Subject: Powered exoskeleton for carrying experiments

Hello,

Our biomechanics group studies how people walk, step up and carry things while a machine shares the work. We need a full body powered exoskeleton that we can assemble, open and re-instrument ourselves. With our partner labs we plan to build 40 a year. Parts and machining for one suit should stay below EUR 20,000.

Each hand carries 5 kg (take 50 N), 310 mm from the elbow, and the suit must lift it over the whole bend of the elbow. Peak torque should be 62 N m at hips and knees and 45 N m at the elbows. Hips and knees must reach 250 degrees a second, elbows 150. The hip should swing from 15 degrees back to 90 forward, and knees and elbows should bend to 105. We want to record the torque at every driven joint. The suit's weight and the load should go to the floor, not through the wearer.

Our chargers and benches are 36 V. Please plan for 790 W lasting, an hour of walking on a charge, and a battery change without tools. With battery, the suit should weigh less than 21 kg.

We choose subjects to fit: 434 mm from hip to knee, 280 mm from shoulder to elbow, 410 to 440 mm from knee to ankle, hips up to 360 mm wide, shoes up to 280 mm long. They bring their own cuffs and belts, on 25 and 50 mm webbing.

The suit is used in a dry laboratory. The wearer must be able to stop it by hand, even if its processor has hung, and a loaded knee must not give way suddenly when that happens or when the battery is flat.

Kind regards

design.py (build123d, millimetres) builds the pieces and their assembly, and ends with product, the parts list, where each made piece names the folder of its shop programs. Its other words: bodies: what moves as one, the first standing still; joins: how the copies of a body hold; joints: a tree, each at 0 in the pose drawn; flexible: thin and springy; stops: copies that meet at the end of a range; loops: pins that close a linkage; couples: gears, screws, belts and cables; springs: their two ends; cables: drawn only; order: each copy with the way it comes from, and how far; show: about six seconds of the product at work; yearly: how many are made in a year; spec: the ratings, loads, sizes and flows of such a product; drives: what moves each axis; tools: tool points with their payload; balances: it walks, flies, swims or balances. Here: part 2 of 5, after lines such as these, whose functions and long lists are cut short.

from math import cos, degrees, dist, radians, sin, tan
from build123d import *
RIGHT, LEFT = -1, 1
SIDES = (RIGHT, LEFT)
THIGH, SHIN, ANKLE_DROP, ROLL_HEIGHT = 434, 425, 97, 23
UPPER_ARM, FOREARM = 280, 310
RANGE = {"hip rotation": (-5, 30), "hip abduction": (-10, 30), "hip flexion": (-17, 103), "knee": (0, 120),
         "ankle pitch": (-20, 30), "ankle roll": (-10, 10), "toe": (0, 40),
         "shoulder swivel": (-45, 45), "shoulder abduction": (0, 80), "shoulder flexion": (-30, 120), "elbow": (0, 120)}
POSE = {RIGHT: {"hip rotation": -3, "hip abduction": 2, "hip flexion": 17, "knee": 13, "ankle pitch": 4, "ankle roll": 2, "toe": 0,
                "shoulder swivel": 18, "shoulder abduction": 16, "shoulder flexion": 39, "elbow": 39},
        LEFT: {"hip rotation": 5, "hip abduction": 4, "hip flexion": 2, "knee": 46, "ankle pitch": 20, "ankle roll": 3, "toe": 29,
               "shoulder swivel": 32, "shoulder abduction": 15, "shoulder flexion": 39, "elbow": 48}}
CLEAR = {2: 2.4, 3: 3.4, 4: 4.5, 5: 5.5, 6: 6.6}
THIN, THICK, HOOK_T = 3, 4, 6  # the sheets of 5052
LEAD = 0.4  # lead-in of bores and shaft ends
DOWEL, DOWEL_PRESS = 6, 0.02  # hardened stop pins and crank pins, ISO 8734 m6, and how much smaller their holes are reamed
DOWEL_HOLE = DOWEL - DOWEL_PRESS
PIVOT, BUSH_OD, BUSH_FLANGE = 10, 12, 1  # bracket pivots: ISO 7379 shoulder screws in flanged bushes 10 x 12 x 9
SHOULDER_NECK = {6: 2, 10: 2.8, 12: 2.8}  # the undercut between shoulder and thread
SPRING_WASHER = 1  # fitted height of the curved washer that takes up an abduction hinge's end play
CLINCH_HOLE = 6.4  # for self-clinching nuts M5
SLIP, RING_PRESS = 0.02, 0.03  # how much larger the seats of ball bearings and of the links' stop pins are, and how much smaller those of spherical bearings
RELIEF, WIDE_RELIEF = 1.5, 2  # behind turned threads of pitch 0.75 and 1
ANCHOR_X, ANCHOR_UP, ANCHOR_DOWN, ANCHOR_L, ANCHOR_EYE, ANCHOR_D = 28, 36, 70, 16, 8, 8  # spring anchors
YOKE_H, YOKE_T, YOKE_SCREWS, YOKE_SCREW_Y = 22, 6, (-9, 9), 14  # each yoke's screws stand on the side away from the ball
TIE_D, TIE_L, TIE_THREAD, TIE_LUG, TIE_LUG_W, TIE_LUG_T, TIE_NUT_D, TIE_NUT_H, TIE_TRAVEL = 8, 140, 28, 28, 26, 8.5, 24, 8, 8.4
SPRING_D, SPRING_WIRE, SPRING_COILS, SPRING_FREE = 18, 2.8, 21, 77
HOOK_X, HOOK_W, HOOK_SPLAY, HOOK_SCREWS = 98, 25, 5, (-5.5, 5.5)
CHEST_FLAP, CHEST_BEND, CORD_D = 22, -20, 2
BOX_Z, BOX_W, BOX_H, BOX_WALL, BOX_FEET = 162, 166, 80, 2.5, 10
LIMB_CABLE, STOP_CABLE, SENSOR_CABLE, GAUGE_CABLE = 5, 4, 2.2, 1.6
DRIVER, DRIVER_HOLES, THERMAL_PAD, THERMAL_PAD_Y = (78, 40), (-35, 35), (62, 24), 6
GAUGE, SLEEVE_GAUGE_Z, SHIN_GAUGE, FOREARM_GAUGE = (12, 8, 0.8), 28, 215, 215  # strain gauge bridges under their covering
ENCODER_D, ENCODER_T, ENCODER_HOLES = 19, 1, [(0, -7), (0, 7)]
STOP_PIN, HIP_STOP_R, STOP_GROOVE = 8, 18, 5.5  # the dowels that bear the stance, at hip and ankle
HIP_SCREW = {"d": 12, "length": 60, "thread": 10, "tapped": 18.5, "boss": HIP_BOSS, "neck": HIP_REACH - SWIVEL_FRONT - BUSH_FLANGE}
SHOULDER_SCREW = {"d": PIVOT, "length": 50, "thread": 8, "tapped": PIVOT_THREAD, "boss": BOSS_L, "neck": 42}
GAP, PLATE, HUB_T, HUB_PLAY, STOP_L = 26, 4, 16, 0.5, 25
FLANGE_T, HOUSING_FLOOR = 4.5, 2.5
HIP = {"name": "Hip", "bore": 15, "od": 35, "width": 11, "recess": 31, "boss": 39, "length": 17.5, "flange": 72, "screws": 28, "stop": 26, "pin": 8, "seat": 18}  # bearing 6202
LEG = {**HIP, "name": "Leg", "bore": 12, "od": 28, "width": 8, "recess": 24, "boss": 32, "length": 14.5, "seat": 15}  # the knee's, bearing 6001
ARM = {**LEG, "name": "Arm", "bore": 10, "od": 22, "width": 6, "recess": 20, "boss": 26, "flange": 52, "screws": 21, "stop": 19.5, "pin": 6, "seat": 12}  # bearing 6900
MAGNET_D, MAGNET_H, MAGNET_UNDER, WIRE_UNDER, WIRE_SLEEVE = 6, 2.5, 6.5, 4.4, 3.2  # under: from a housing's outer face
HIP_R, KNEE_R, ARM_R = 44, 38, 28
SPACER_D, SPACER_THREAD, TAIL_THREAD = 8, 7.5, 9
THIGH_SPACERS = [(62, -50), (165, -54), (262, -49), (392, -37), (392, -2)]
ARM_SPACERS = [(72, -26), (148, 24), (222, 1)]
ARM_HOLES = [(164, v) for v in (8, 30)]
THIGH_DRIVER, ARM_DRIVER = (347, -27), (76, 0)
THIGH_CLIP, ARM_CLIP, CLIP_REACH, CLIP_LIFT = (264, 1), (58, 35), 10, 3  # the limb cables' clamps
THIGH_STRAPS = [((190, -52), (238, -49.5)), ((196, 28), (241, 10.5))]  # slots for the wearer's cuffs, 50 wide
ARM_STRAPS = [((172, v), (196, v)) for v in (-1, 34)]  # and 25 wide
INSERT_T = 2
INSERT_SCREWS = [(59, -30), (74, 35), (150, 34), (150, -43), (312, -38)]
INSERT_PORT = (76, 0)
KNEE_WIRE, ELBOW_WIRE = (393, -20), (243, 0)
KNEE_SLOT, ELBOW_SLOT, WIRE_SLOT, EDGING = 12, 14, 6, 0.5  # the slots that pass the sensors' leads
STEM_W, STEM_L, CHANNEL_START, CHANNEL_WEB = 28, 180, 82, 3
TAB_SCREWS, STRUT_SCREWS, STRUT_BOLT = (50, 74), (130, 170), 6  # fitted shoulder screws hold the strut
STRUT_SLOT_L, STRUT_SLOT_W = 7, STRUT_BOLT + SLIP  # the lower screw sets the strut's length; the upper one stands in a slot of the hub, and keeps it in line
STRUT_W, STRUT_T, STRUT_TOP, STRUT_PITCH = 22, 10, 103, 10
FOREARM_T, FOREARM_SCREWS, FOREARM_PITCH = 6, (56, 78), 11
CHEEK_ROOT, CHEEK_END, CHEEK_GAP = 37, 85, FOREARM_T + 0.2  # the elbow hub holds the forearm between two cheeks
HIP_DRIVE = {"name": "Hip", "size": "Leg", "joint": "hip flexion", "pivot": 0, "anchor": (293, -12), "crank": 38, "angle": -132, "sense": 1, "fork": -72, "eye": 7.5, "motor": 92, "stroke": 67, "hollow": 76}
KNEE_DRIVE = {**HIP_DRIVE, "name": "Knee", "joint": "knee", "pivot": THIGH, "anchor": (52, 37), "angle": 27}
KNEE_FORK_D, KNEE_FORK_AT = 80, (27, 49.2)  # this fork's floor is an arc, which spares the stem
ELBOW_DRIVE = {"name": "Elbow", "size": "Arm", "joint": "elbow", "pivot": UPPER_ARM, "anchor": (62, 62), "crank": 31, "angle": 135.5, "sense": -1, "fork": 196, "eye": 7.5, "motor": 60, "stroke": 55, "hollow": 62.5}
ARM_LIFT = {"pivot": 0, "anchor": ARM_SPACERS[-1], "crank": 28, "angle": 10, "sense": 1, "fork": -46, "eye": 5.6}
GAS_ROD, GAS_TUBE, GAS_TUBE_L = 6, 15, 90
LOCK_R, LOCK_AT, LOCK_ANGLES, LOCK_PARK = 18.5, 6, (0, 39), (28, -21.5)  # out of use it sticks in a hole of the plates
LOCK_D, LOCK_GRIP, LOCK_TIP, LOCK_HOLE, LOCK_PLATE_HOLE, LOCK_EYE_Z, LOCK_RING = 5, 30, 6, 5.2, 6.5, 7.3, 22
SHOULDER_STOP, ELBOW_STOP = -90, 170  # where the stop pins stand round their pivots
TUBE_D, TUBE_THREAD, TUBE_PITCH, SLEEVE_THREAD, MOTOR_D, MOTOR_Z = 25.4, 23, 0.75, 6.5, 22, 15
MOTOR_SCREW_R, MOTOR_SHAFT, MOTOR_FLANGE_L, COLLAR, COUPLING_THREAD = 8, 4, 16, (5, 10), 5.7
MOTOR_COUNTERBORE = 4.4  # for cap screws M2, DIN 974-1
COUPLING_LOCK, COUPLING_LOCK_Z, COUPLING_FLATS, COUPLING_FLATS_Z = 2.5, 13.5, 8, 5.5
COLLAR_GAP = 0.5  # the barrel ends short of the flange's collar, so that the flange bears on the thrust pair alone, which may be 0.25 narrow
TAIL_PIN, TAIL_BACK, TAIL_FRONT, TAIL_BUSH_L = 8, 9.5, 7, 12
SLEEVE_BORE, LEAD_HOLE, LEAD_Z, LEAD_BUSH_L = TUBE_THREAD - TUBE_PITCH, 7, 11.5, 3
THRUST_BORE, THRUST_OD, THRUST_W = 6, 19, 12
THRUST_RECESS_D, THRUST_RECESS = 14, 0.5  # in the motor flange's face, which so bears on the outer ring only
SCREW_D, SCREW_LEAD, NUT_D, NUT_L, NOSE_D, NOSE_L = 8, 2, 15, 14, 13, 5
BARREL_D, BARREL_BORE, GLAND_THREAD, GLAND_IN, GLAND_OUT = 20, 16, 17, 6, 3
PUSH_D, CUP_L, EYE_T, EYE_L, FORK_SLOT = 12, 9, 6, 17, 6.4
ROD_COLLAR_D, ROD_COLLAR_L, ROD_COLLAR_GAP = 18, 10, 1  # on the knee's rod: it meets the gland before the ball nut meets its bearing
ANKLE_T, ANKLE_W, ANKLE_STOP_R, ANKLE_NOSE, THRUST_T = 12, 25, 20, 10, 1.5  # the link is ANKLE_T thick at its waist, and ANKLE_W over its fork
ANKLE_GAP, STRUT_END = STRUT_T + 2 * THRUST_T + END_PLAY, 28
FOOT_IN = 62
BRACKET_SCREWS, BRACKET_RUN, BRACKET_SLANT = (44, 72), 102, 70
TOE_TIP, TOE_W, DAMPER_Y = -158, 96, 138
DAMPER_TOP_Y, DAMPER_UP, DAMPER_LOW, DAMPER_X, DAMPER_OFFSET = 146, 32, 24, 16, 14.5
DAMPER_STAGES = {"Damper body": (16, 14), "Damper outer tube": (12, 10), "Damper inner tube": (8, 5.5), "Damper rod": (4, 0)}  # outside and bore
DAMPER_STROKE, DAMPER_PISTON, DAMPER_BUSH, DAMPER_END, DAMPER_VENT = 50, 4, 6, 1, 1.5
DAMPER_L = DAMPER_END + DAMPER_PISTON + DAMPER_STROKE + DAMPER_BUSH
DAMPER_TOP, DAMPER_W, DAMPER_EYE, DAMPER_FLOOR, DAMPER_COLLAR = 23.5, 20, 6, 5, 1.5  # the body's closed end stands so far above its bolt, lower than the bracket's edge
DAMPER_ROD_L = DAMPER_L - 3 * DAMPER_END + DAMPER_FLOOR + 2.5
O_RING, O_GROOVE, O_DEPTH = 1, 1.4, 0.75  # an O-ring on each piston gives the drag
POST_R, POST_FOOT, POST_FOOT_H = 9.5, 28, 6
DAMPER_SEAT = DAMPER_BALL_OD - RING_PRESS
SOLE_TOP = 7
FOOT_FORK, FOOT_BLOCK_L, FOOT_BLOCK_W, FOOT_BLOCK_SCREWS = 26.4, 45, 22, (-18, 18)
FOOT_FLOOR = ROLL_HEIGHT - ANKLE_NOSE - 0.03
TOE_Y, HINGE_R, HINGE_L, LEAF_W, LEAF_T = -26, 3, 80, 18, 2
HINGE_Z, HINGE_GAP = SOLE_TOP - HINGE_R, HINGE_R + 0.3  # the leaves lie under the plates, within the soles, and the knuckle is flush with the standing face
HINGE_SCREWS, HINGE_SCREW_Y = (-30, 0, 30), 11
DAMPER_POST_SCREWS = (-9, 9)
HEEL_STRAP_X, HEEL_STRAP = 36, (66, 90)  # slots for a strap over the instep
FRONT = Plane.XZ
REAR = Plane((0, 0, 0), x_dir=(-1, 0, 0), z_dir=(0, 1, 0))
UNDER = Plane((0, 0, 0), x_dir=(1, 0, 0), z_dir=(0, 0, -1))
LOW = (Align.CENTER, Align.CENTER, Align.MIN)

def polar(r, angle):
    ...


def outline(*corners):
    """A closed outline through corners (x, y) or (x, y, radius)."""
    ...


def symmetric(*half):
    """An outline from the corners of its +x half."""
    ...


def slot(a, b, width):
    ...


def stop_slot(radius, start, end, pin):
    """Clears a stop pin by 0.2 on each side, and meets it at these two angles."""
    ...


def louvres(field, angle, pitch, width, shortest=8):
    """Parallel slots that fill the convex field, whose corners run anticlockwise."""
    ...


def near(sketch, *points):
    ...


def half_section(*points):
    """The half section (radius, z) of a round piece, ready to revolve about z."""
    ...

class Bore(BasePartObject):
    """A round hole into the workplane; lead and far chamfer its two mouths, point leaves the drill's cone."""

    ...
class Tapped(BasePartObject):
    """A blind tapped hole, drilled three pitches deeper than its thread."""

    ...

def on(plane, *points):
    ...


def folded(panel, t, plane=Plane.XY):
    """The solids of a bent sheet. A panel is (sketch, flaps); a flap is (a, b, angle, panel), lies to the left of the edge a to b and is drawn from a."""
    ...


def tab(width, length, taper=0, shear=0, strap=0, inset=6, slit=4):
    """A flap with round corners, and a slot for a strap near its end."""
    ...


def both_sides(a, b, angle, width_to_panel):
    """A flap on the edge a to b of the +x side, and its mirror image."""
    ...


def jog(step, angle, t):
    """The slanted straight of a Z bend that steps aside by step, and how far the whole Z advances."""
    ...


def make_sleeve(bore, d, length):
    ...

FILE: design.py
# ================================================================ pivots of the plate links
def housing_screws(size, x=0, turn=0):
    return [(x + u, v) for u, v in (polar(size["screws"], a + turn) for a in range(45, 360, 90))]


def make_housing(size):
    """The bearing slides into it, so that no force passes through the balls."""
    seat, recess, boss, flange, top = (size["od"] + SLIP) / 2, size["recess"] / 2, size["boss"] / 2 - 0.015, size["flange"] / 2, size["length"]
    with BuildPart() as housing:
        revolve(half_section((seat + LEAD, 0), (flange - LEAD, 0), (flange, LEAD), (flange, FLANGE_T), (boss, FLANGE_T), (boss, top - 1), (boss - 1, top),
                             (0, top), (0, top - HOUSING_FLOOR), (recess, top - HOUSING_FLOOR), (recess, size["width"]), (seat, size["width"]), (seat, LEAD)), Axis.Z)
        with on(UNDER, *housing_screws(size)):
            Bore(4, FLANGE_T)
        with on(UNDER, (size["stop"], 0)):
            Bore(size["pin"] + SLIP, FLANGE_T, LEAD)
        if size is ARM:
            with on(UNDER, *[polar(LOCK_R, s * (LOCK_AT - SHOULDER_STOP)) for s in SIDES]):
                Bore(LOCK_HOLE, FLANGE_T)
        with on(Plane.XY.offset(top), *ENCODER_HOLES):
            Bore(2, HOUSING_FLOOR)
        for s in SIDES:  # the encoder's lead leaves by the hole that faces along the link
            with Locations(Plane((s * boss, 0, top - WIRE_UNDER), z_dir=(s, 0, 0))):
                Bore(WIRE_SLEEVE, boss - recess + 1)
    return housing.part


def housing_top(size):
    """From the link's middle plane."""
    return HUB_T / 2 + HUB_PLAY + size["length"]


def make_axle(size):
    journal, seat, shoulder, c = size["bore"] / 2 + 0.005, size["seat"] / 2 + 0.015, HUB_T / 2 + HUB_PLAY, LEAD
    end, tip, pocket = shoulder + size["width"], housing_top(size) - MAGNET_UNDER, MAGNET_D / 2 + 0.025
    with BuildPart() as axle:
        revolve(half_section((0, -end), (journal - c, -end), (journal, c - end), (journal, -shoulder), (seat - c, -shoulder), (seat, c - shoulder), (seat, HUB_T / 2),
                             (seat + 0.75, HUB_T / 2), (seat + 0.75, shoulder), (journal, shoulder), (journal, tip - c), (journal - c, tip),
                             (pocket, tip), (pocket, tip - MAGNET_H), (0, tip - MAGNET_H)), Axis.Z)
    return axle.part


def crank_pin(drive, angle):
    """Where the crank pin stands in the link at this joint angle."""
    u, v = polar(drive["crank"], drive["angle"] + drive["sense"] * angle)
    return drive["pivot"] + u, v


def fork_plane(drive):
    """The floor of a hub's fork passes through this place, and the fork opens along its x."""
    return Pos(*polar(drive["crank"], drive["angle"])) * Rot(0, 0, drive["fork"]) * Pos(-drive["eye"], 0)


def fork_slot(drive):
    with BuildPart() as room:
        with Locations(fork_plane(drive)):
            Box(30, 160, FORK_SLOT, align=(Align.MIN, Align.CENTER, Align.CENTER))
    return room.part


def neck_outline(radius, neck, above):
    """A disc with a neck that points backward and takes the abduction screw."""
    with BuildSketch() as disc:
        Circle(radius)
        add(outline((12, 0), (12, neck), (-above, neck), (-above, 0)))
        fillet(near(disc, (12, (radius**2 - 144) ** 0.5), (-above, (radius**2 - above**2) ** 0.5)), 6.5)
    return disc.sketch


def screw_seat(screw):
    return screw["length"] - screw["boss"] - 2 * BUSH_FLANGE - SPRING_WASHER


def make_neck_hub(plan, size, screw, drive, stop_pin=None, locks=()):
    with BuildPart() as hub:
        extrude(plan, HUB_T / 2, both=True)
        add(fork_slot(drive), mode=Mode.SUBTRACT)
        with Locations((0, 0, HUB_T / 2)):
            Bore(size["seat"], HUB_T, 0.3, 0.3)
        with Locations((*polar(drive["crank"], drive["angle"]), HUB_T / 2)):
            Bore(DOWEL_HOLE, HUB_T, LEAD)
        with Locations(REAR.offset(screw["neck"])):
            Bore(screw["d"], screw_seat(screw), LEAD)
            Tapped(screw["thread"], screw_seat(screw) + screw["tapped"])
        if stop_pin:
            with on(REAR.offset(screw["neck"]), (stop_pin, 0)):
                Bore(STOP_PIN - DOWEL_PRESS, 14, LEAD, point=True)
        for angle in locks:
            with Locations((*polar(LOCK_R, LOCK_AT - angle), HUB_T / 2)):
                Bore(LOCK_HOLE, HUB_T, LEAD, LEAD)
    return hub.part


def make_hip_hub():
    low, high = RANGE["hip flexion"]
    with BuildSketch() as plan:
        add(neck_outline(HIP_R - 2, HIP_SCREW["neck"], HIP_STOP_R + 7))
        with Locations(polar(HIP_DRIVE["crank"], HIP_DRIVE["angle"])):
            Circle(8)
        fillet(near(plan, *[polar(HIP_R - 2, HIP_DRIVE["angle"] + a) for a in (-10, 10)]), 4)
        add(outline((-16, -18, 3.2), (-9.6, -22.5), (-9.2, -28.5), (-22, -45), (50, -48), (50, 3.6)), mode=Mode.SUBTRACT)  # the push rod passes here
        add(stop_slot(HIP["stop"], -high, -low, HIP["pin"]), mode=Mode.SUBTRACT)
    return make_neck_hub(plan.sketch, HIP, HIP_SCREW, HIP_DRIVE, HIP_STOP_R)


def make_shoulder_hub():
    low, high = RANGE["shoulder flexion"]
    with BuildSketch() as plan:
        add(neck_outline(ARM_R - 1, SHOULDER_SCREW["neck"], 12))
        with Locations(polar(ARM_LIFT["crank"], ARM_LIFT["angle"])):
            Circle(6.5)
        fillet(near(plan, *[polar(ARM_R - 1, ARM_LIFT["angle"] + a) for a in (-13, 13)]), 3)
        add(stop_slot(ARM["stop"], SHOULDER_STOP - high, SHOULDER_STOP - low, ARM["pin"]), mode=Mode.SUBTRACT)
    return make_neck_hub(plan.sketch, ARM, SHOULDER_SCREW, ARM_LIFT, locks=LOCK_ANGLES)


def make_knee_hub():
    pin, w, radius, flat = polar(KNEE_DRIVE["crank"], KNEE_DRIVE["angle"]), STEM_W / 2, KNEE_R - 2, 11.5
    with BuildPart() as hub:
        with BuildSketch() as plan:
            Circle(radius)
            add(outline((-radius, flat), (radius, flat), (radius, radius), (-radius, radius)), mode=Mode.SUBTRACT)  # the push rod passes here
            add(outline((0, -w), (STEM_L, -w, 2), (STEM_L, w, 2), (pin[0] + 16, w, 8), (pin[0] + 5.5, pin[1] + 8, 7), (pin[0] - 6, pin[1] + 8, 6), (pin[0] - 13, flat, 4.5), (0, flat)))
            fillet(near(plan, ((radius**2 - w**2) ** 0.5, -w)), 8)
            fillet(near(plan, (-(radius**2 - flat**2) ** 0.5, flat)), 4)
            add(stop_slot(LEG["stop"], -RANGE["knee"][1], 0, LEG["pin"]), mode=Mode.SUBTRACT)
        extrude(amount=HUB_T / 2, both=True)
        with BuildSketch(Plane.XY.offset(CHANNEL_WEB - HUB_T / 2)):
            add(outline((CHANNEL_START, -STRUT_W / 2 - 0.3, 5.5), (STEM_L + 5, -STRUT_W / 2 - 0.3), (STEM_L + 5, STRUT_W / 2 + 0.3), (CHANNEL_START, STRUT_W / 2 + 0.3, 5.5)))
        extrude(amount=HUB_T, mode=Mode.SUBTRACT)
        with Locations(KNEE_FORK_AT):
            Cylinder(KNEE_FORK_D / 2, FORK_SLOT, mode=Mode.SUBTRACT)
        top = Plane.XY.offset(HUB_T / 2)
        with Locations(top):
            Bore(LEG["seat"], HUB_T, 0.3, 0.3)
        with on(top, pin):
            Bore(DOWEL_HOLE, HUB_T, LEAD)
        with on(top, *[(u, 0) for u in TAB_SCREWS]):
            Bore(5, HUB_T)
        with on(top, (STRUT_SCREWS[1], 0)):
            Bore(STRUT_BOLT, HUB_T)
        with BuildSketch(top), Locations((STRUT_SCREWS[0], 0)):
            SlotOverall(STRUT_SLOT_L, STRUT_SLOT_W)
        extrude(amount=-HUB_T, mode=Mode.SUBTRACT)
    return hub.part


def make_elbow_hub():
    pin, radius = polar(ELBOW_DRIVE["crank"], ELBOW_DRIVE["angle"]), ARM_R - 1
    stop_face = [tuple(Vector(polar(r, ELBOW_STOP)) + Vector(polar(ARM["pin"] / 2 + 0.03, ELBOW_STOP - 90)))[:2] for r in (40, 17.5)]
    with BuildPart() as hub:
        with BuildSketch() as plan:
            Circle(radius)
            add(outline(*stop_face, (-11.6, 11, 2.6), (2, -33), (-40, -33)), mode=Mode.SUBTRACT)  # the push rod passes here
            add(outline((0, -12), (CHEEK_END, -12, 6), (CHEEK_END, 12, 6), (0, 12)))
            with Locations(pin):
                Circle(7)
            fillet(near(plan, ((radius**2 - 144) ** 0.5, -12), ((radius**2 - 144) ** 0.5, 12), *[polar(radius, ELBOW_DRIVE["angle"] + a) for a in (-11, 11)]), 4.5)
            add(stop_slot(ARM["stop"], ELBOW_STOP, ELBOW_STOP + RANGE["elbow"][1], ARM["pin"]), mode=Mode.SUBTRACT)
        extrude(amount=HUB_T / 2, both=True)
        with Locations((CHEEK_ROOT, 0)):
            Box(CHEEK_END, 30, CHEEK_GAP, align=(Align.MIN, Align.CENTER, Align.CENTER), mode=Mode.SUBTRACT)
        add(fork_slot(ELBOW_DRIVE), mode=Mode.SUBTRACT)
        top = Plane.XY.offset(HUB_T / 2)
        with Locations(top):
            Bore(ARM["seat"], HUB_T, 0.3, 0.3)
        with on(top, pin):
            Bore(DOWEL_HOLE, HUB_T, LEAD)
        with on(top, *[(u, 0) for u in FOREARM_SCREWS]):
            Bore(5, HUB_T)
            Bore(CLEAR[5], HUB_T / 2)
    return hub.part


# ================================================================ plate links
def flat_thigh_plate():
    with BuildSketch() as plate:
        add(outline((-4, -HIP_R + 0.5), (80, -62, 200), (170, -62, 400), (385, -47, 100), (THIGH + 6, -KNEE_R + 0.8), (THIGH, 9), (262, 10, 150), (150, 54, 120), (40, 50, 100), (-4, HIP_R - 0.5)))
        Circle(HIP_R)
        with Locations((THIGH, 0)):
            Circle(KNEE_R)
        fillet(near(plate, (THIGH - 37, 9)), 8)
        add(outline((64, -26, 6), (100, -38, 20), (290, -34, 3), (142, 28, 20), (78, 29, 6), (64, 14, 6)), mode=Mode.SUBTRACT)
        with Locations(KNEE_WIRE):
            SlotOverall(KNEE_SLOT, WIRE_SLOT, mode=Mode.SUBTRACT)
        add([slot(a, b, 4) for a, b in THIGH_STRAPS], mode=Mode.SUBTRACT)
        with Locations(*THIGH_SPACERS, *housing_screws(HIP), *housing_screws(LEG, THIGH)):
            Circle(CLEAR[4] / 2, mode=Mode.SUBTRACT)
    return plate.sketch, []


def flat_arm_plate():
    u, v = ELBOW_DRIVE["anchor"]
    with BuildSketch() as plate:
        add(outline((0, -ARM_R + 0.3), (92, -33, 40), (128, -9, 30), (232, -7, 40), (UPPER_ARM - 8, -26.5), (UPPER_ARM + 14, 24), (240, 42, 30), (108, 39, 8), (92, v + 11, 10),
                    (u - 10, v + 11, 9), (u - 11, 39, 6), (30, 27, 20), (0, ARM_R - 0.3)))
        with Locations((0, 0), (UPPER_ARM, 0)):
            Circle(ARM_R)
        add([slot((50 + 15 * k + short, 3 + short), (76 + 15 * k, 30), 5.5) for k, short in enumerate((0, 0, 0, 0, 5))], mode=Mode.SUBTRACT)  # the last clears a screw of the driver
        with Locations(ELBOW_WIRE):
            SlotOverall(ELBOW_SLOT, WIRE_SLOT, mode=Mode.SUBTRACT)
        add([slot(a, b, 4) for a, b in ARM_STRAPS], mode=Mode.SUBTRACT)
        with Locations(*ARM_SPACERS, *ARM_HOLES, *housing_screws(ARM), *housing_screws(ARM, UPPER_ARM, ELBOW_STOP)):
            Circle(CLEAR[4] / 2, mode=Mode.SUBTRACT)
    return plate.sketch, []


def make_link_plate(flat, pivots, drives, driver, clip, holes):
    with BuildPart() as plate:
        extrude(flat[0], PLATE)
        top = Plane.XY.offset(PLATE)
        for u, size in pivots:
            with on(top, (u, 0)):
                Bore(size["boss"], PLATE)
        with on(top, clip):
            Bore(4, PLATE)
        with on(top, *[drive["anchor"] for drive in drives]):
            Bore(TAIL_PIN, PLATE)
        with on(top, *[(driver[0] + x, driver[1]) for x in DRIVER_HOLES]):
            Bore(CLEAR[3], PLATE)
        for d, points in holes.items():
            with on(top, *points):
                Bore(d, PLATE)
    return plate.part


def make_thigh_plate():
    return make_link_plate(flat_thigh_plate(), ((0, HIP), (THIGH, LEG)), (HIP_DRIVE, KNEE_DRIVE), THIGH_DRIVER, THIGH_CLIP, {3: INSERT_SCREWS})


def make_arm_plate():
    return make_link_plate(flat_arm_plate(), ((0, ARM), (UPPER_ARM, ARM)), (ELBOW_DRIVE,), ARM_DRIVER, ARM_CLIP, {LOCK_PLATE_HOLE: [polar(LOCK_R, LOCK_AT)], LOCK_HOLE: [LOCK_PARK]})


def flat_thigh_insert():
    u, v = INSERT_PORT
    with BuildSketch() as insert:
        add(outline((52, -37, 4), (100, -49, 30), (340, -43, 1.5), (150, 41, 30), (68, 41, 5), (52, 22, 5)))
        add(louvres([(98, -34), (275, -31), (140, 24), (98, 25)], -20, 8, 2.5), mode=Mode.SUBTRACT)
        add(slot((u - 6, v), (u + 10, v), 12), mode=Mode.SUBTRACT)  # cables pass here
        with Locations(*INSERT_SCREWS):
            Circle(CLEAR[3] / 2, mode=Mode.SUBTRACT)
    return insert.sketch, []


def make_thigh_insert():
    with BuildPart() as insert:
        extrude(flat_thigh_insert()[0], INSERT_T)
    return insert.part


def make_tapped_pin(d, length, thread, depth):
    """A round pin with a tapped hole in each end."""
    r, h = d / 2, length / 2
    with BuildPart() as pin:
        revolve(half_section((0, -h), (r - 0.3, -h), (r, 0.3 - h), (r, h - 0.3), (r - 0.3, h), (0, h)), Axis.Z)
        with Locations(Plane.XY.offset(h), UNDER.offset(h)):
            Tapped(thread, depth)
    return pin.part


def make_spacer():
    return make_tapped_pin(SPACER_D, GAP, 4, SPACER_THREAD)


def make_tail_pin():
    return make_tapped_pin(TAIL_PIN - 0.03, GAP + 2 * PLATE, 5, TAIL_THREAD)


def flat_forearm():
    with BuildSketch() as blade:
        add(outline((CHEEK_ROOT + 1, -6, 2), (70, -27, 20), (112, -26, 100), (FOREARM, -5.5), (FOREARM, 5.5), (112, 30, 100), (CHEEK_ROOT + 1, 24, 4)))
        with Locations((FOREARM, 0)):
            Circle(12)
        fillet(near(blade, (FOREARM - 10, -7), (FOREARM - 10, 7)), 6)
        with Locations((FOREARM, 0)):
            Circle(5, mode=Mode.SUBTRACT)
        with Locations((190, -11), (190, 13), *[(u, v) for u in (76, 92, 108) for v in (-18, 20)]):
            Circle(CLEAR[5] / 2, mode=Mode.SUBTRACT)  # for the cuff
        add([slot((u, -6), (u + 12, 8), 5) for u in (91, 107)], mode=Mode.SUBTRACT)
        with Locations(*[(FOREARM_SCREWS[0] + k * FOREARM_PITCH, 0) for k in range(-1, 3)]):
            Circle(CLEAR[5] / 2, mode=Mode.SUBTRACT)  # two lengths
    return blade.sketch, []


def make_forearm():
    with BuildPart() as blade:
        extrude(flat_forearm()[0], FOREARM_T)
    return blade.part


# ================================================================ actuators
def stations(drive):
    """Along the actuator from its tail pin: motor face, bearings, their shoulder, barrel's end, and the pin-to-pin length when drawn in."""
    face = MOTOR_Z + drive["motor"]
    shoulder = face + MOTOR_FLANGE_L + THRUST_W
    end = shoulder + 1 + NUT_L + CUP_L + drive["stroke"] + GLAND_IN
    shortest = min(dist(drive["anchor"], crank_pin(drive, a)) for a in RANGE[drive["joint"]])
    return face, face + MOTOR_FLANGE_L, shoulder, end, shortest


def push_length(drive):
    """From the ball nut's face to the crank pin."""
    _, _, shoulder, _, shortest = stations(drive)
    return round(shortest - shoulder - 1 - NUT_L - 0.3)


def tube_thread(start, end):
    """Section points of a male tube thread from the shoulder at start to its tip at end, with relief and chamfer."""
    way, r = (1 if end > start else -1), TUBE_THREAD / 2
    return [(r - 0.6, start), (r - 0.6, start + RELIEF * way), (r, start + RELIEF * way), (r, end - 0.5 * way), (r - 0.5, end)]


def make_tail_cap():
    """Slides into the motor sleeve without turning; the tail pin's two bushes pass through both."""
    r = SLEEVE_BORE / 2 - 0.025
    with BuildPart() as cap:
        revolve(half_section((0, -TAIL_BACK), (r, -TAIL_BACK), (r, TAIL_FRONT - LEAD), (r - LEAD, TAIL_FRONT), (0, TAIL_FRONT)), Axis.Z)
        with Locations(Plane.YZ.offset(TUBE_D / 2)):
            Bore(TAIL_PIN + 2, TUBE_D)
    return cap.part


def make_motor_sleeve(drive):
    end, r, thread, bore = stations(drive)[0] + COLLAR[0], TUBE_D / 2, TUBE_THREAD / 2, SLEEVE_BORE / 2
    with BuildPart() as sleeve:
        revolve(half_section((bore, -TAIL_BACK), (r, -TAIL_BACK), (r, end), (thread, end), (thread, end - SLEEVE_THREAD), (bore, end - SLEEVE_THREAD)), Axis.Z)
        with Locations(Plane.YZ.offset(r)):
            Bore(TAIL_PIN + 2, TUBE_D)
        with on(REAR.offset(r), (0, LEAD_Z)):
            Bore(LEAD_HOLE, r)  # the motor's leads are drawn out here once the sleeve is screwed on, and then get their plugs
    return sleeve.part


def motor_screws():
    return [polar(MOTOR_SCREW_R, a) for a in (60, 180, 300)]


def make_motor_flange():
    r, (low, high) = TUBE_D / 2, COLLAR
    with BuildPart() as flange:
        revolve(half_section((5.25, 0), *tube_thread(low, 0)[::-1], (r, low), (r, high), *tube_thread(high, MOTOR_FLANGE_L - 1.2),
                             (TUBE_THREAD / 2 - 0.5, MOTOR_FLANGE_L), (5.25, MOTOR_FLANGE_L)), Axis.Z)
        with Locations((0, 0, MOTOR_FLANGE_L)):
            Bore(THRUST_RECESS_D, THRUST_RECESS)
        with on(Plane.XY.offset(MOTOR_FLANGE_L), *motor_screws()):
            Bore(CLEAR[2], MOTOR_FLANGE_L)
            Bore(MOTOR_COUNTERBORE, MOTOR_FLANGE_L - 8)
        with Locations(Plane((r, 0, (low + high) / 2), z_dir=(1, 0, 0))):
            Bore(3.3, r - 4)  # for the coupling's set screw
    return flange.part


def make_coupling():
    """The ball screw's lock nut, which also takes the motor's shaft. It is tightened by its flats to 2 N m, and two set screws lock it wherever it then stands."""
    end = MOTOR_FLANGE_L
    with BuildPart() as coupling:
        revolve(half_section((MOTOR_SHAFT / 2 + 0.01, 1.5), (4.5, 1.5), (4.9, 1.9), (4.9, end - 0.4), (4.5, end), (3, end), (3, end - COUPLING_THREAD), (2.625, end - COUPLING_THREAD),
                             (2.625, end - COUPLING_THREAD - 1.2), (MOTOR_SHAFT / 2 + 0.01, end - COUPLING_THREAD - 1.57)), Axis.Z)
        with Locations(Plane((4.9, 0, sum(COLLAR) / 2), z_dir=(1, 0, 0))):
            Bore(3, 4.9)
        with on(Plane.YZ.offset(4.9), (0, COUPLING_LOCK_Z)):
            Bore(COUPLING_LOCK, 9.8)
        with GridLocations(0, COUPLING_FLATS + 2, 1, 2):
            Box(10, 2, COUPLING_FLATS_Z, align=LOW, mode=Mode.SUBTRACT)
    return coupling.part


def make_barrel(drive):
    face, bearings, shoulder, end, _ = stations(drive)
    start, r, thread, core, seat, bore = face + COLLAR[1] + COLLAR_GAP, TUBE_D / 2, TUBE_THREAD / 2, (TUBE_THREAD - TUBE_PITCH) / 2, THRUST_OD / 2, BARREL_BORE / 2
    with BuildPart() as barrel:
        revolve(half_section((thread, start), (r, start), (r, shoulder), (BARREL_D / 2, shoulder + 6), (BARREL_D / 2, end), (GLAND_THREAD / 2, end), (GLAND_THREAD / 2, end - GLAND_IN - 0.5),
                             (bore, end - GLAND_IN - 0.5), (bore, shoulder), (seat, shoulder), (seat, bearings + 1 + LEAD), (seat + LEAD, bearings + 1), (core, bearings + 1),
                             (core, bearings - COLLAR_GAP), (thread, bearings - COLLAR_GAP)), Axis.Z)
    return barrel.part


def make_gland():
    r, bore = GLAND_THREAD / 2, PUSH_D / 2 + 0.04
    with BuildPart() as gland:
        revolve(half_section((bore, -GLAND_IN), (r - 0.6, -GLAND_IN), (r, 0.6 - GLAND_IN), (r, -WIDE_RELIEF), (r - 0.75, -WIDE_RELIEF), (r - 0.75, 0), (BARREL_D / 2, 0),
                             (BARREL_D / 2, GLAND_OUT - 1), (BARREL_D / 2 - 1, GLAND_OUT), (bore, GLAND_OUT)), Axis.Z)
    return gland.part

def make_push_rod(drive):
    length, r, cup, hollow = push_length(drive), PUSH_D / 2, BARREL_BORE / 2 - 0.05, drive["hollow"]
    with BuildPart() as rod:
        revolve(half_section((NOSE_D / 2, 0), (cup, 0), (cup, CUP_L), (r, CUP_L), (r, length + 4), (r - 2, length + 6), (0, length + 6), (0, hollow + 2.55), (4.25, hollow),
                             (4.25, NOSE_L + 2), (NOSE_D / 2 - 0.5, NOSE_L + 2), (NOSE_D / 2 - 0.5, NOSE_L + 0.3), (NOSE_D / 2, NOSE_L + 0.3)), Axis.Z)
        with Locations(*[(s * (EYE_T / 2 + 2), 0, length - EYE_L) for s in SIDES]):
            Box(4, PUSH_D, 30, align=LOW, mode=Mode.SUBTRACT)
        with on(Plane.YZ.offset(EYE_T / 2), (0, length)):
            Bore(DOWEL + 2, EYE_T)
    return rod.part


# ================================================================ shin, ankle and foot
def flat_shin_strut():
    return outline((STRUT_TOP, -STRUT_W / 2, 6), (SHIN + STRUT_END, -STRUT_W / 2, 10), (SHIN + STRUT_END, STRUT_W / 2, 10), (STRUT_TOP, STRUT_W / 2, 6)), []


def make_shin_strut():
    with BuildPart() as strut:
        extrude(flat_shin_strut()[0], STRUT_T)
        top = Plane.XY.offset(STRUT_T)
        with on(top, *[(u, 0) for u in range(STRUT_SCREWS[0] - 2 * STRUT_PITCH, STRUT_SCREWS[1] + 3 * STRUT_PITCH, STRUT_PITCH)]):
            Bore(STRUT_BOLT, STRUT_T, LEAD, LEAD)  # five lengths
        with on(top, *[(SHIN - z, 0) for z in BRACKET_SCREWS]):
            Bore(5, STRUT_T)
        with on(top, (SHIN, 0)):
            Bore(BUSH_OD, STRUT_T)
        with on(top, (SHIN + ANKLE_STOP_R, 0)):
            Bore(STOP_PIN - DOWEL_PRESS, STRUT_T)
    return strut.part


def flat_shin_tab():
    with BuildSketch() as base:
        add(outline((42, -12, 3), (100, -12, 20), (122, 4, 10), (122, 17), (42, 17)))
        with Locations(*[(u, 0) for u in TAB_SCREWS]):
            Circle(CLEAR[5] / 2, mode=Mode.SUBTRACT)
    return base.sketch, [((42, 17), (122, 17), 55, tab(80, 45, taper=20, shear=-12, strap=27, inset=7))]


def make_shin_tab():
    with BuildPart() as plate:
        add(folded(flat_shin_tab(), THICK))
    return plate.part


BRACKET_STEP = FOOT_IN - STRUT_T / 2 - THICK / 2


def flat_ankle_bracket(side):
    slant, advance = jog(BRACKET_STEP, BRACKET_SLANT, THICK)
    eye, ball = 74 - DAMPER_UP + 11, DAMPER_TOP_Y - BRACKET_RUN - advance
    hanger = outline((0, 0), (34, 0), (34, ball - 11, 2), (eye, ball - 11, 10), (eye, ball + 11, 10), (8, ball + 11, 5)), []
    middle = outline((0, 0), (38, 0), (36, slant), (2, slant)), [((2, slant), (36, slant), side * BRACKET_SLANT, hanger)]
    with BuildSketch() as base:
        add(outline((-84, -STRUT_W / 2, 3), (-32, -STRUT_W / 2, 3), (-38, BRACKET_RUN), (-76, BRACKET_RUN)))
        add([slot((-69, y), (-45, y), 4) for y in (22, 84)], mode=Mode.SUBTRACT)  # for the lower shin strap
        with Locations(*[(-z, 0) for z in BRACKET_SCREWS]):
            Circle(CLEAR[5] / 2, mode=Mode.SUBTRACT)
    return base.sketch, [((-76, BRACKET_RUN), (-38, BRACKET_RUN), -side * BRACKET_SLANT, middle)]


def make_ankle_bracket(side):
    with BuildPart() as bracket:
        add(folded(flat_ankle_bracket(side), THICK))
        with Locations((-DAMPER_UP, DAMPER_TOP_Y, THICK - side * BRACKET_STEP)):
            Bore(DAMPER_SEAT, THICK)
    return bracket.part


def make_ankle_link():
    roll, end, floor = radians(RANGE["ankle roll"][1]), ANKLE_DROP + ANKLE_NOSE, STRUT_END + 2
    w, t, pad, gap = ANKLE_W / 2, ANKLE_T / 2, FOOT_BLOCK_W / 2, ANKLE_GAP / 2
    tip, edge = ANKLE_DROP + ANKLE_NOSE * cos(roll), ANKLE_DROP + (ANKLE_NOSE - pad * sin(roll)) / cos(roll)
    with BuildPart() as link:
        with BuildSketch():
            add(outline((-13, -12, 11), (17, -19.5, 14), (48, -12, 30), (end, -12), (end, 12), (48, 12, 30), (19, 16, 20), (-13, 12, 11)))
            add(stop_slot(ANKLE_STOP_R, -RANGE["ankle pitch"][1], -RANGE["ankle pitch"][0], STOP_PIN), mode=Mode.SUBTRACT)
        extrude(amount=w, both=True)
        with BuildSketch(FRONT):  # a fork round the strut, a waist, and two flats that meet the foot block's floor
            half = [(floor, gap, 5.2), (-15, gap), (-15, w), (floor + 2, w, 10), (52, t, 20), (ANKLE_DROP - 16, t, 12), (ANKLE_DROP + 1, pad, 4), (edge, pad), (tip, ANKLE_NOSE * sin(roll))]
            add(outline(*[(u, -v, *r) for u, v, *r in half], *half[::-1]))
        extrude(amount=25, both=True, mode=Mode.INTERSECT)
        with Locations((0, 0, w)):
            Bore(PIVOT, ANKLE_W, LEAD, LEAD)
        with on(FRONT.offset(12), (ANKLE_DROP, 0)):
            Bore(DOWEL + 2, 24, 0.3, 0.3)
    return link.part


def make_foot_block():
    """The roll fork, in the foot's heights; its nose ends the toe's travel."""
    lift, half = radians(RANGE["toe"][1]), FOOT_BLOCK_L / 2
    under = lambda y: HINGE_Z + (TOE_Y - y) * tan(lift) + (HINGE_R + 0.05) / cos(lift)
    with BuildPart() as block:
        with BuildSketch(Plane.YZ):
            add(outline((half, SOLE_TOP), (half, 30, 2), (-30, 30, 4), (-40, under(-40) + 3, 1), (-40, under(-40)), (-27, under(-27)), (-half, SOLE_TOP)))
        extrude(amount=FOOT_BLOCK_W / 2, both=True)
        with Locations((0, 0, FOOT_FLOOR)):
            Box(FOOT_BLOCK_W, FOOT_FORK, 30, align=LOW, mode=Mode.SUBTRACT)
        with on(REAR.offset(half), (0, ROLL_HEIGHT)):
            Bore(DOWEL_HOLE, FOOT_BLOCK_L + 1, LEAD, point=True)
        with on(UNDER.offset(-SOLE_TOP), *[(0, y) for y in FOOT_BLOCK_SCREWS]):
            Tapped(4, 7)
    return block.part


def hinge_room(reach):
    """Round the toe hinge, as far as this each way from its axis."""
    w = HINGE_L / 2 + 0.5
    return symmetric((w, TOE_Y - reach, 0.5), (w, TOE_Y + reach, 0.5))


def heel_outline(side):
    wing, tongue, end = FOOT_IN + FOOT_BLOCK_W / 2, POST_FOOT / 2 + 3, DAMPER_Y + POST_R
    corners = [(-52, TOE_Y + 0.03), (wing, TOE_Y + 0.03), (wing, 25, 6), (42, 44, 20), (48, 104, 20), (tongue, end, 8), (-tongue, end, 8), (-48, 104, 20), (-42, 44, 60)]
    return outline(*[(side * x, *rest) for x, *rest in corners[::side]])


def flat_heel_plate(side):
    with BuildSketch() as plate:
        add(heel_outline(side))
        add(hinge_room(HINGE_GAP), mode=Mode.SUBTRACT)
        add([slot(*[(s * HEEL_STRAP_X, y) for y in HEEL_STRAP], 4) for s in SIDES], mode=Mode.SUBTRACT)
    return plate.sketch, []


def flat_heel_sole():
    with BuildSketch() as sole:
        add(heel_outline(LEFT))
        add(hinge_room(LEAF_W + 1), mode=Mode.SUBTRACT)
        with Locations(*[(s * (HEEL_STRAP_X + 12), sum(HEEL_STRAP) / 2) for s in SIDES]):
            RectangleRounded(30, 30, 2, mode=Mode.SUBTRACT)  # the strap passes under the plate here
    return sole.sketch, []


def make_heel_plate(side):
    with BuildPart() as plate:
        extrude(flat_heel_plate(side)[0], THICK)
        top = Plane.XY.offset(THICK)
        with on(top, *[(x, TOE_Y + HINGE_SCREW_Y) for x in HINGE_SCREWS]):
            Bore(3, THICK)
        with on(UNDER, *[(side * FOOT_IN, y) for y in FOOT_BLOCK_SCREWS], *[(x, -DAMPER_Y) for x in DAMPER_POST_SCREWS]):
            Bore(CLEAR[4], THICK, lead=2.3)
    return plate.part


def make_heel_sole():
    with BuildPart() as sole:
        extrude(flat_heel_sole()[0], SOLE_TOP - THICK)
    return sole.part


def toe_outline():
    return symmetric((22, TOE_TIP), (TOE_W / 2, TOE_TIP + 24), (TOE_W / 2, -54), (57, -46, 4), (57, TOE_Y - HINGE_GAP))


def flat_toe_sole():
    with BuildSketch() as sole:
        add(toe_outline())
        add(hinge_room(LEAF_W + 1), mode=Mode.SUBTRACT)
    return sole.sketch, []


def flat_toe_plate():
    cap = outline((0, 0), (44, 0), (44, 28), (0, 28)), [((0, 28), (44, 28), 60, tab(44, 28, taper=12))]
    return toe_outline(), [*both_sides((TOE_W / 2, -62), (TOE_W / 2, TOE_TIP + 32), 70, lambda w, s: tab(w, 16.5, taper=3, strap=30)), ((22, TOE_TIP), (-22, TOE_TIP), 75, cap)]


def make_toe_plate():
    with BuildPart() as plate:
        add(folded(flat_toe_plate(), THICK))
        with on(Plane.XY.offset(THICK), *[(x, TOE_Y - HINGE_SCREW_Y) for x in HINGE_SCREWS]):
            Bore(3, THICK)
    return plate.part


def make_toe_sole():
    with BuildPart() as sole:
        extrude(flat_toe_sole()[0], SOLE_TOP - THICK)
    return sole.part


def make_damper_post():
    """About its ball's centre; its foot lies across, behind the wearer's heel."""
    base = SOLE_TOP - DAMPER_LOW
    with BuildPart() as post:
        with BuildSketch(Plane.YZ):
            Circle(POST_R)
            with Locations((0, base / 2)):
                Rectangle(2 * POST_R, -base)
            Circle(DAMPER_SEAT / 2, mode=Mode.SUBTRACT)
        extrude(amount=2, both=True)
        with Locations((0, 0, base)):
            Box(POST_FOOT, 2 * POST_R, POST_FOOT_H, align=LOW)
        with on(Plane.XY.offset(base + POST_FOOT_H), *[(x, 0) for x in DAMPER_POST_SCREWS]):
            Bore(4, POST_FOOT_H)
    return post.part


def make_damper_head():
    """About its cross bolt; the body is bonded into the ring behind it."""
    w = DAMPER_W / 2
    with BuildPart() as head:
        with BuildSketch(Plane.XY.offset(-DAMPER_EYE)):
            add(symmetric((w, -DAMPER_EYE, 1), (w, DAMPER_OFFSET + w, w - 0.5)))
        extrude(amount=2 * DAMPER_EYE)
        with Locations(Plane.YZ.offset(w)):
            Bore(6.1, DAMPER_W)
        with Locations((0, DAMPER_OFFSET, DAMPER_EYE)):
            Bore(DAMPER_STAGES["Damper body"][0], 2 * DAMPER_EYE, LEAD, LEAD)
    return head.part


def make_damper_foot():
    """About its cross bolt; the rod stands on a low step behind it, so that the tubes come down beside the bolt."""
    r, floor, end = DAMPER_EYE, DAMPER_FLOOR - DAMPER_EYE, DAMPER_OFFSET + 5
    with BuildPart() as foot:
        with BuildSketch(Plane.YZ):
            add(outline((-r, -r, r - 0.5), (end, -r, 1), (end, floor, 1), (r - 1, floor, 2.6), (r - 1, r, 4), (-r, r, r - 0.5)))
        extrude(amount=DAMPER_W / 2, both=True)
        with Locations(Plane.YZ.offset(DAMPER_W / 2)):
            Bore(6.1, DAMPER_W)
        with Locations((0, DAMPER_OFFSET, floor)):
            Bore(DAMPER_STAGES["Damper rod"][0], DAMPER_FLOOR)
    return foot.part


def make_damper_spacer():
    return make_sleeve(6.1, 8, DAMPER_X - DAMPER_W / 2 - 3)


def damper_hollow(bore):
    """Section points from a stage's mouth up its bore to the vent in its closed end at z = 0; the reamer stops short of the floor."""
    r, vent = bore / 2, DAMPER_VENT / 2
    return [(r + 0.3, -DAMPER_L), (r, 0.3 - DAMPER_L), (r, -DAMPER_END - 0.5), (r - 0.1, -DAMPER_END - 0.5), (r - 0.1, -DAMPER_END), (vent, -DAMPER_END), (vent, 0)]


def damper_bore_round(stage):
    """The bore in which this stage's piston runs."""
    names = list(DAMPER_STAGES)
    return DAMPER_STAGES[names[names.index(stage) - 1]][1]


def make_damper_body():
    d, bore = DAMPER_STAGES["Damper body"]
    r, collar = d / 2 - 0.015, -DAMPER_TOP - DAMPER_EYE
    with BuildPart() as body:
        revolve(half_section((r - 0.6, 0), (r, -0.6), (r, collar), (r + 1, collar), (r + 1, collar - DAMPER_COLLAR), (r, collar - DAMPER_COLLAR), (r, -DAMPER_L), *damper_hollow(bore)), Axis.Z)
    return body.part


def make_damper_stage(stage):
    """A tube or the rod, hanging from its piston's top at z = 0."""
    (d, bore), wall = DAMPER_STAGES[stage], damper_bore_round(stage) / 2
    r, piston, groove, land = d / 2, wall - 0.03, wall - O_DEPTH, (DAMPER_PISTON - O_GROOVE) / 2
    end = [(r, -DAMPER_L), *damper_hollow(bore)] if bore else [(r, 0.4 - DAMPER_ROD_L), (r - 0.4, -DAMPER_ROD_L), (0, -DAMPER_ROD_L), (0, 0)]
    with BuildPart() as part:
        revolve(half_section((piston - 0.5, 0), (piston, -0.5), (piston, -land), (groove, -land), (groove, -land - O_GROOVE), (piston, -land - O_GROOVE),
                             (piston, -DAMPER_PISTON), (r, -DAMPER_PISTON), *end), Axis.Z)
    return part.part


# ================================================================ bought parts
def make_screw(kind, d, length):
    head, high, key = {"ISO7380": {3: (5.7, 1.65, 2), 4: (7.6, 2.2, 2.5), 5: (9.5, 2.75, 3), 6: (10.5, 3.3, 4)},
                       "ISO4762": {2: (3.8, 2, 1.5), 5: (8.5, 5, 4), 6: (10, 6, 5), 8: (13, 8, 6)},
                       "ISO10642": {3: (6.72, 0, 2), 4: (8.96, 0, 2.5)}, "ISO4026": {2.5: (2.5, 0, 1.3), 3: (3, 0, 1.5)}}[kind][d]
    r, tip = d / 2, [(0, -length), (0.38 * d, -length), (d / 2, 0.12 * d - length)]
    top = {"ISO7380": [(r, 0), (head / 2, 0), (head / 2, 0.15 * high), (0.45 * head, 0.4 * high), (0.2 * head + 0.3, high)],
           "ISO4762": [(r, 0), (head / 2, 0), (head / 2, 0.9 * high), (0.45 * head, high)], "ISO10642": [(r, r - head / 2), (head / 2, 0)], "ISO4026": [(r, 0)]}[kind]
    with BuildPart() as screw:
        revolve(half_section(*tip, *top, (0, high)), Axis.Z)
        with BuildSketch(Plane.XY.offset(high)):
            RegularPolygon(key / 2, 6, major_radius=False)
        extrude(amount=-0.5 * key, mode=Mode.SUBTRACT)
    return screw.part


def make_shoulder_screw(d, length, thread):
    r, (m, head, high, key), neck = d / 2, {6: (2.5, 5, 4.5, 3), 10: (4, 8, 7, 5), 12: (5, 9, 9, 6)}[d], SHOULDER_NECK[d]
    with BuildPart() as screw:
        revolve(half_section((0, -thread), (m - 0.75, -thread), (m, 0.75 - thread), (m, -neck), (0.78 * m, -neck), (0.78 * m, 0), (r - 0.3, 0), (r, 0.3), (r, length), (head, length),
                             (head, length + high - 0.6), (head - 0.6, length + high), (0, length + high)), Axis.Z)
        with BuildSketch(Plane.XY.offset(length + high)):
            RegularPolygon(key / 2, 6, major_radius=False)
        extrude(amount=-0.6 * high, mode=Mode.SUBTRACT)
    return screw.part


def make_dowel(d, length, c=None):
    r, c = d / 2, c or 0.1 * d
    with BuildPart() as pin:
        revolve(half_section((0, 0), (r - c, 0), (r, c), (r, length - c), (r - c, length), (0, length)), Axis.Z)
    return pin.part


def make_spring_pin(d, length):
    r, bore, c = d / 2, 0.3 * d, 0.1 * d
    with BuildPart() as pin:
        revolve(half_section((bore, 0), (r - c, 0), (r, 2 * c), (r, length - 2 * c), (r - c, length), (bore, length)), Axis.Z)
    return pin.part


def make_detent_pin():
    """Its shoulder bears at z = 0."""
    r, end = LOCK_D / 2, -LOCK_GRIP - LOCK_TIP
    with BuildPart() as pin:
        revolve(half_section((0, end), (r - 0.75, end), (r, end + 0.75), (r, 0), (4, 0), (4, 2), (r, 2), (r, 9.2), (r - 0.8, 10), (0, 10)), Axis.Z)
        with Locations(*[(s * (r + 1.5), 0, 2) for s in SIDES]):
            Box(LOCK_D, LOCK_D, 8, align=LOW, mode=Mode.SUBTRACT)
        with on(Plane.YZ.offset(r), (0, LOCK_EYE_Z)):
            Bore(2.4, LOCK_D)
        with on(Plane.YZ.offset(r), (0, -LOCK_GRIP - 1)):
            Bore(2.1, 1)
        with Locations((r - 1, 0, -LOCK_GRIP - 1)):
            Sphere(0.98)
    return pin.part


def make_pull_ring():
    with BuildPart() as ring:
        Torus(LOCK_RING / 2 - 0.75, 0.75)
    return ring.part


def make_thumb_screw():
    with BuildPart() as screw:
        revolve(half_section((0, -8), (1.15, -8), (1.5, -7.65), (1.5, 0), (3, 0), (3, 5), (6, 5), (6, 7.5), (0, 7.5)), Axis.Z)
    return screw.part


def make_flanged_bush(bore, length, flange):
    r = bore / 2
    with BuildPart() as bush:
        revolve(half_section((r + 0.02, 1 - length), (r + 1, 1 - length), (r + 1, 0), (flange / 2, 0), (flange / 2, 1), (r + 0.02, 1)), Axis.Z)
    return bush.part


def make_insert():
    with BuildPart() as insert:
        revolve(half_section((1.5, -5), (2, -5), (2, 0), (1.5, 0)), Axis.Z)
    return insert.part


def make_clinch_nut():
    with BuildPart() as nut:
        revolve(half_section((2.5, -0.9), (CLINCH_HOLE / 2, -0.9), (CLINCH_HOLE / 2, 0), (4.35, 0), (4.35, 2), (2.5, 2)), Axis.Z)
    return nut.part


def make_nut(d, across, high):
    with BuildPart() as nut:
        with BuildSketch():
            RegularPolygon(across / 2, 6, major_radius=False)
        extrude(amount=high)
        Cylinder(d / 2, high, align=LOW, mode=Mode.SUBTRACT)
    return nut.part


def make_lock_nut(d, across, hexagon, high):
    with BuildPart() as nut:
        add(make_nut(d, across, hexagon))
        revolve(half_section((d / 2, hexagon), (0.47 * across, hexagon), (0.4 * across, high), (d / 2, high)), Axis.Z)
    return nut.part


def make_knurled_nut():
    r, bore = TIE_NUT_D / 2, TIE_D / 2
    with BuildPart() as nut:
        revolve(half_section((bore, 0), (7, 0), (7, 2), (r - 0.5, 2), (r, 2.5), (r, TIE_NUT_H - 0.5), (r - 0.5, TIE_NUT_H), (bore, TIE_NUT_H)), Axis.Z)
    return nut.part


def make_ball(bore, sphere, width):
    """The inner ring of a spherical plain bearing, about its centre."""
    with BuildPart() as ball:
        Sphere(sphere / 2)
        Box(sphere, sphere, width, mode=Mode.INTERSECT)
        Cylinder(bore / 2, width, mode=Mode.SUBTRACT)
    return ball.part


def make_ball_ring(od, sphere, width):
    with BuildPart() as ring:
        Cylinder(od / 2, width)
        Sphere(sphere / 2 + 0.04, mode=Mode.SUBTRACT)
    return ring.part


def make_o_ring(bore):
    with BuildPart() as ring:
        Torus((bore + O_RING) / 2, O_RING / 2)
    return ring.part


def make_gearmotor(drive):
    with BuildPart() as motor:
        back, terminals = -drive["motor"], -drive["motor"] - 6
        revolve(half_section((0, terminals), (4.5, terminals), (4.5, back), (MOTOR_D / 2, back), (MOTOR_D / 2, -26.3), (MOTOR_D / 2 - 0.3, -26), (MOTOR_D / 2, -25.7), (MOTOR_D / 2, 0),
                             (5.2, 0), (5.2, 1), (MOTOR_SHAFT / 2 + 0.03, 1), (MOTOR_SHAFT / 2 + 0.03, -10), (0, -10)), Axis.Z)
        with Locations(*motor_screws()):
            Bore(2, 5)
    return motor.part


def make_motor_shaft():
    with BuildPart() as shaft:
        revolve(half_section((0, -9.9), (MOTOR_SHAFT / 2, -9.9), (MOTOR_SHAFT / 2, 9.7), (0, 9.7)), Axis.Z)
        with Locations((MOTOR_SHAFT / 2, 0, 3)):
            Box(1, MOTOR_SHAFT, 7, align=LOW, mode=Mode.SUBTRACT)
    return shaft.part


def make_ball_screw(drive):
    r, journal, length = SCREW_D / 2, THRUST_BORE / 2, drive["stroke"] + NUT_L + NOSE_L + 2
    with BuildPart() as screw:
        revolve(half_section((0, -THRUST_W - 4.5), (journal, -THRUST_W - 4.5), (journal, 0), (r, 0), (r, length), (0, length)), Axis.Z)
        with BuildSketch(Plane.XY.offset(length)):  # a key holds it here while the coupling is tightened
            RegularPolygon(2, 6, major_radius=False)
        extrude(amount=-4, mode=Mode.SUBTRACT)
    return screw.part


def make_ball_nut():
    with BuildPart() as nut:
        revolve(half_section((SCREW_D / 2 + 0.03, -NUT_L), (NUT_D / 2, -NUT_L), (NUT_D / 2, 0), (NOSE_D / 2, 0), (NOSE_D / 2, NOSE_L), (SCREW_D / 2 + 0.03, NOSE_L)), Axis.Z)
        with Locations(*[(0, s * (NOSE_D / 2 + 1), -NUT_L) for s in SIDES]):  # spanner flats
            Box(NUT_D, 2, 5, align=LOW, mode=Mode.SUBTRACT)
    return nut.part


def make_hinge_leaf(knuckles):
    """A leaf toward +y with knuckles between these places along the pin. The leaf with two carries the pin; the other has a lug that meets it when they lie flat."""
    face = LEAF_T - HINGE_R
    with BuildPart() as leaf:
        with Locations((0, HINGE_GAP, -HINGE_R)):
            Box(HINGE_L, LEAF_W - HINGE_GAP, LEAF_T, align=(Align.CENTER, Align.MIN, Align.MIN))
        for a, b in knuckles:
            with BuildSketch(Plane.YZ.offset(a)):
                Circle(HINGE_R - 0.02)
                Polygon((0, 0.02 - HINGE_R), (5, -HINGE_R), (5, face), (0, face), align=None)
                if len(knuckles) == 1:
                    Polygon((0.02 - HINGE_GAP, 0.6 - HINGE_R), (0, 0.1 - HINGE_R), (0, face), (0.02 - HINGE_GAP, face), align=None)
            extrude(amount=b - a)
        if len(knuckles) == 2:
            Cylinder(1.5, HINGE_L, rotation=(0, 90, 0))
        else:
            Cylinder(1.55, HINGE_L, rotation=(0, 90, 0), mode=Mode.SUBTRACT)
        with on(UNDER.offset(HINGE_R), *[(x, -HINGE_SCREW_Y) for x in HINGE_SCREWS]):
            Bore(CLEAR[3], LEAF_T, lead=1.7)
    return leaf.part


def make_spring_anchor():
    r = ANCHOR_D / 2
    with BuildPart() as anchor:
        revolve(half_section((0, -YOKE_T), (r, -YOKE_T), (r, ANCHOR_L + 1.5), (r + 2, ANCHOR_L + 1.5), (r + 2, ANCHOR_L + 3.5), (0, ANCHOR_L + 3.5)), Axis.Z)
        with BuildSketch(Plane.XY.offset(ANCHOR_L)):  # the swivel eye, which takes the spring's hook
            add(slot((0, 0), (0, -ANCHOR_EYE), SPRING_D - 2 * SPRING_WIRE - 0.2))
            with Locations((0, -ANCHOR_EYE)):
                Circle(SPRING_WIRE, mode=Mode.SUBTRACT)
        extrude(amount=1.25, both=True)
        with BuildSketch():
            RegularPolygon(6, 6, major_radius=False)
        extrude(amount=4)
    return anchor.part


def make_spring_washer(d):
    bore, rim = d / 2 + 0.25, d / 2 + 4
    with BuildPart() as washer:
        revolve(half_section((bore, 0.2), (rim, 0), (rim, SPRING_WASHER - 0.2), (bore, SPRING_WASHER)), Axis.Z)
    return washer.part


def make_gas_spring():
    """From the eye on its tube to the eye on its rod, along z."""
    length = dist(ARM_LIFT["anchor"], crank_pin(ARM_LIFT, POSE[LEFT]["shoulder flexion"]))
    rod, tube, end = GAS_ROD / 2, GAS_TUBE / 2, 12 + GAS_TUBE_L
    with BuildPart() as spring:
        revolve(half_section((0, 5), (2.8, 5), (2.8, 11), (tube, 12), (tube, end - 1), (tube - 1, end), (rod, end), (rod, length - 6), (2, length - 4), (0, length - 4)), Axis.Z)
        with BuildSketch(Plane.YZ):
            Circle(7)
            Circle(SPACER_D / 2 + 0.05, mode=Mode.SUBTRACT)
            with Locations((0, length)):
                Circle(5)
                Circle(DOWEL / 2 + 0.05, mode=Mode.SUBTRACT)
        extrude(amount=EYE_T / 2, both=True)
    return spring.part


def make_chest_cord():
    """A loop about the origin, and a stopper knot above it."""
    length = dist(*cord_ends(LEFT))
    with BuildPart() as cord:
        Torus(3.5, CORD_D / 2, rotation=(0, 90, 0))
        with Locations((0, 0, 3.5)):
            Cylinder(CORD_D / 2 - 0.1, length - 3.5, align=LOW)
        with Locations((0, 0, length)):
            Sphere(3.5)
    return cord.part


def make_block(w, h, t, radius=1):
    with BuildPart() as block:
        with BuildSketch():
            RectangleRounded(w, h, radius)
        extrude(amount=t)
    return block.part


def make_panel_part(d, behind, *head):
    """A button or socket for a round panel hole, the panel's face at z = 0."""
    with BuildPart() as part:
        revolve(half_section((0, -behind), (d / 2 - 1, -behind), (d / 2 - 1, -8), (d / 2, -8), (d / 2, 0), *head, (0, head[-1][1])), Axis.Z)
    return part.part


def make_grommet(w, h):
    """Snaps into a window of a wall, whose middle is z = 0, and grips the cable."""
    bore = LIMB_CABLE if w > h else STOP_CABLE
    with BuildPart() as grommet:
        for more, z, t in ((0, -BOX_WALL / 2, BOX_WALL), (1.8, BOX_WALL / 2, 1.2), (1, -BOX_WALL / 2 - 1.2, 1.2)):
            with BuildSketch(Plane.XY.offset(z)):
                SlotOverall(w + more, h + more) if w > h else Circle((h + more) / 2)
                Circle(bore / 2, mode=Mode.SUBTRACT)
            extrude(amount=t)
    return grommet.part


def make_p_clip(cables=1):
    r = LIMB_CABLE / 2
    loops = [(CLIP_REACH + k * LIMB_CABLE, r + 1) for k in range(cables)]
    with BuildPart() as clip:
        with BuildSketch(Plane.YZ):
            Polygon((-4, 0), (loops[-1][0], 0), (loops[-1][0], 2), (-4, 2), align=None)
            for d, mode in ((LIMB_CABLE + 2, Mode.ADD), (LIMB_CABLE, Mode.SUBTRACT)):
                with Locations(((loops[0][0] + loops[-1][0]) / 2, r + 1)):
                    SlotCenterToCenter(LIMB_CABLE, d, mode=mode) if cables > 1 else Circle(d / 2, mode=mode)
        extrude(amount=4.5, both=True)
        with Locations((0, 0, 2)):
            Bore(CLEAR[4], 2)
    return clip.part


def make_cable_tie():
    """Round a hook, and round the cable that lies on it."""
    w, top = HOOK_W / 2, HOOK_T + STOP_CABLE
    with BuildPart() as tie:
        with BuildSketch(FRONT):
            add(symmetric((w + 1, -1, 1), (w + 1, HOOK_T + 0.8, 1), (1.5, top + 1.1, 2)))
            add(symmetric((w, 0), (w, HOOK_T), (1.5, top)), mode=Mode.SUBTRACT)
        extrude(amount=1.25, both=True)
    return tie.part


def make_edging(length):
    with BuildPart() as edging:
        with BuildSketch():
            SlotOverall(length - 0.04, WIRE_SLOT - 0.04)
            SlotOverall(length - 2 * EDGING, WIRE_SLOT - 2 * EDGING, mode=Mode.SUBTRACT)
        extrude(amount=PLATE / 2, both=True)
    return edging.part


def make_rod_collar():
    with BuildPart() as collar:
        add(make_sleeve(PUSH_D + 0.02, ROD_COLLAR_D, ROD_COLLAR_L))
        with on(Plane.YZ.offset(ROD_COLLAR_D / 2), (0, ROD_COLLAR_L / 2)):
            Bore(3, ROD_COLLAR_D / 2)
    return collar.part


def make_force_gauge():
    """Lies on a motor sleeve, toward +y."""
    length, width, t = GAUGE
    with BuildPart() as gauge:
        with BuildSketch():
            Circle(TUBE_D / 2 + t)
            Circle(TUBE_D / 2 + 0.02, mode=Mode.SUBTRACT)
            Rectangle(width, TUBE_D, align=(Align.CENTER, Align.MIN), mode=Mode.INTERSECT)
        extrude(amount=length / 2, both=True)
    return gauge.part


# ================================================================ where everything stands, and in which order it gets there
PLACES, BODIES, JOINS, JOINTS, STOPS, LOOPS, COUPLES, DRIVES, SPRINGS, CABLES, TOOLS, ORDER = {}, {"pelvis": []}, [], [], [], [], [], [], [], [], [], []
STEPS = []
UP, DOWN = (0, 0, 1), (0, 0, -1)
NAME = {RIGHT: "right", LEFT: "left"}


def point(frame, *at):
    return [round(v, 4) for v in (frame * Pos(*at)).position]


def way(frame, *along):
    return [round(v, 6) for v in ((frame * Pos(*along)).position - frame.position).normalized()]


def facing(side):
    """Turns z toward that side of a link, and keeps x along it."""
    return Rot(0 if side > 0 else 180, 0, 0)


def copy_of(piece, body, place):
    PLACES.setdefault(piece, []).append(place)
    BODIES.setdefault(body, []).append(name := f"{piece}-{len(PLACES[piece])}")
    return name


def step(names, frame, comes=UP, travel=40):
    STEPS.append({"put": names, "from": way(frame, *comes), "travel": travel} if STEPS else {"put": names})


def put(piece, body, place, comes=UP, travel=40, **joined):
    """Adds a copy, which comes along its own axis; press="Hub-1" joins it to that copy."""
    step([name := copy_of(piece, body, place)], place, comes, travel)
    JOINS.extend([name, other, how] for how, other in joined.items())
    return name


def fit(piece, body, frame, points, comes=UP, travel=25):
    """Adds like copies at these points of a face, in one step."""
    step(names := [copy_of(piece, body, frame * Pos(*p)) for p in points], frame, comes, travel)
    return names


def clinch(sheet, body, frame, points):
    JOINS.extend([nut, sheet, "press"] for nut in fit("Clinch nut M5", body, frame, points, travel=40))


def aside(name):
    """Closes the steps so far as a group that is built aside."""
    ORDER.append({"group": name, "steps": STEPS[:]})
    STEPS.clear()
    return ["@" + name]
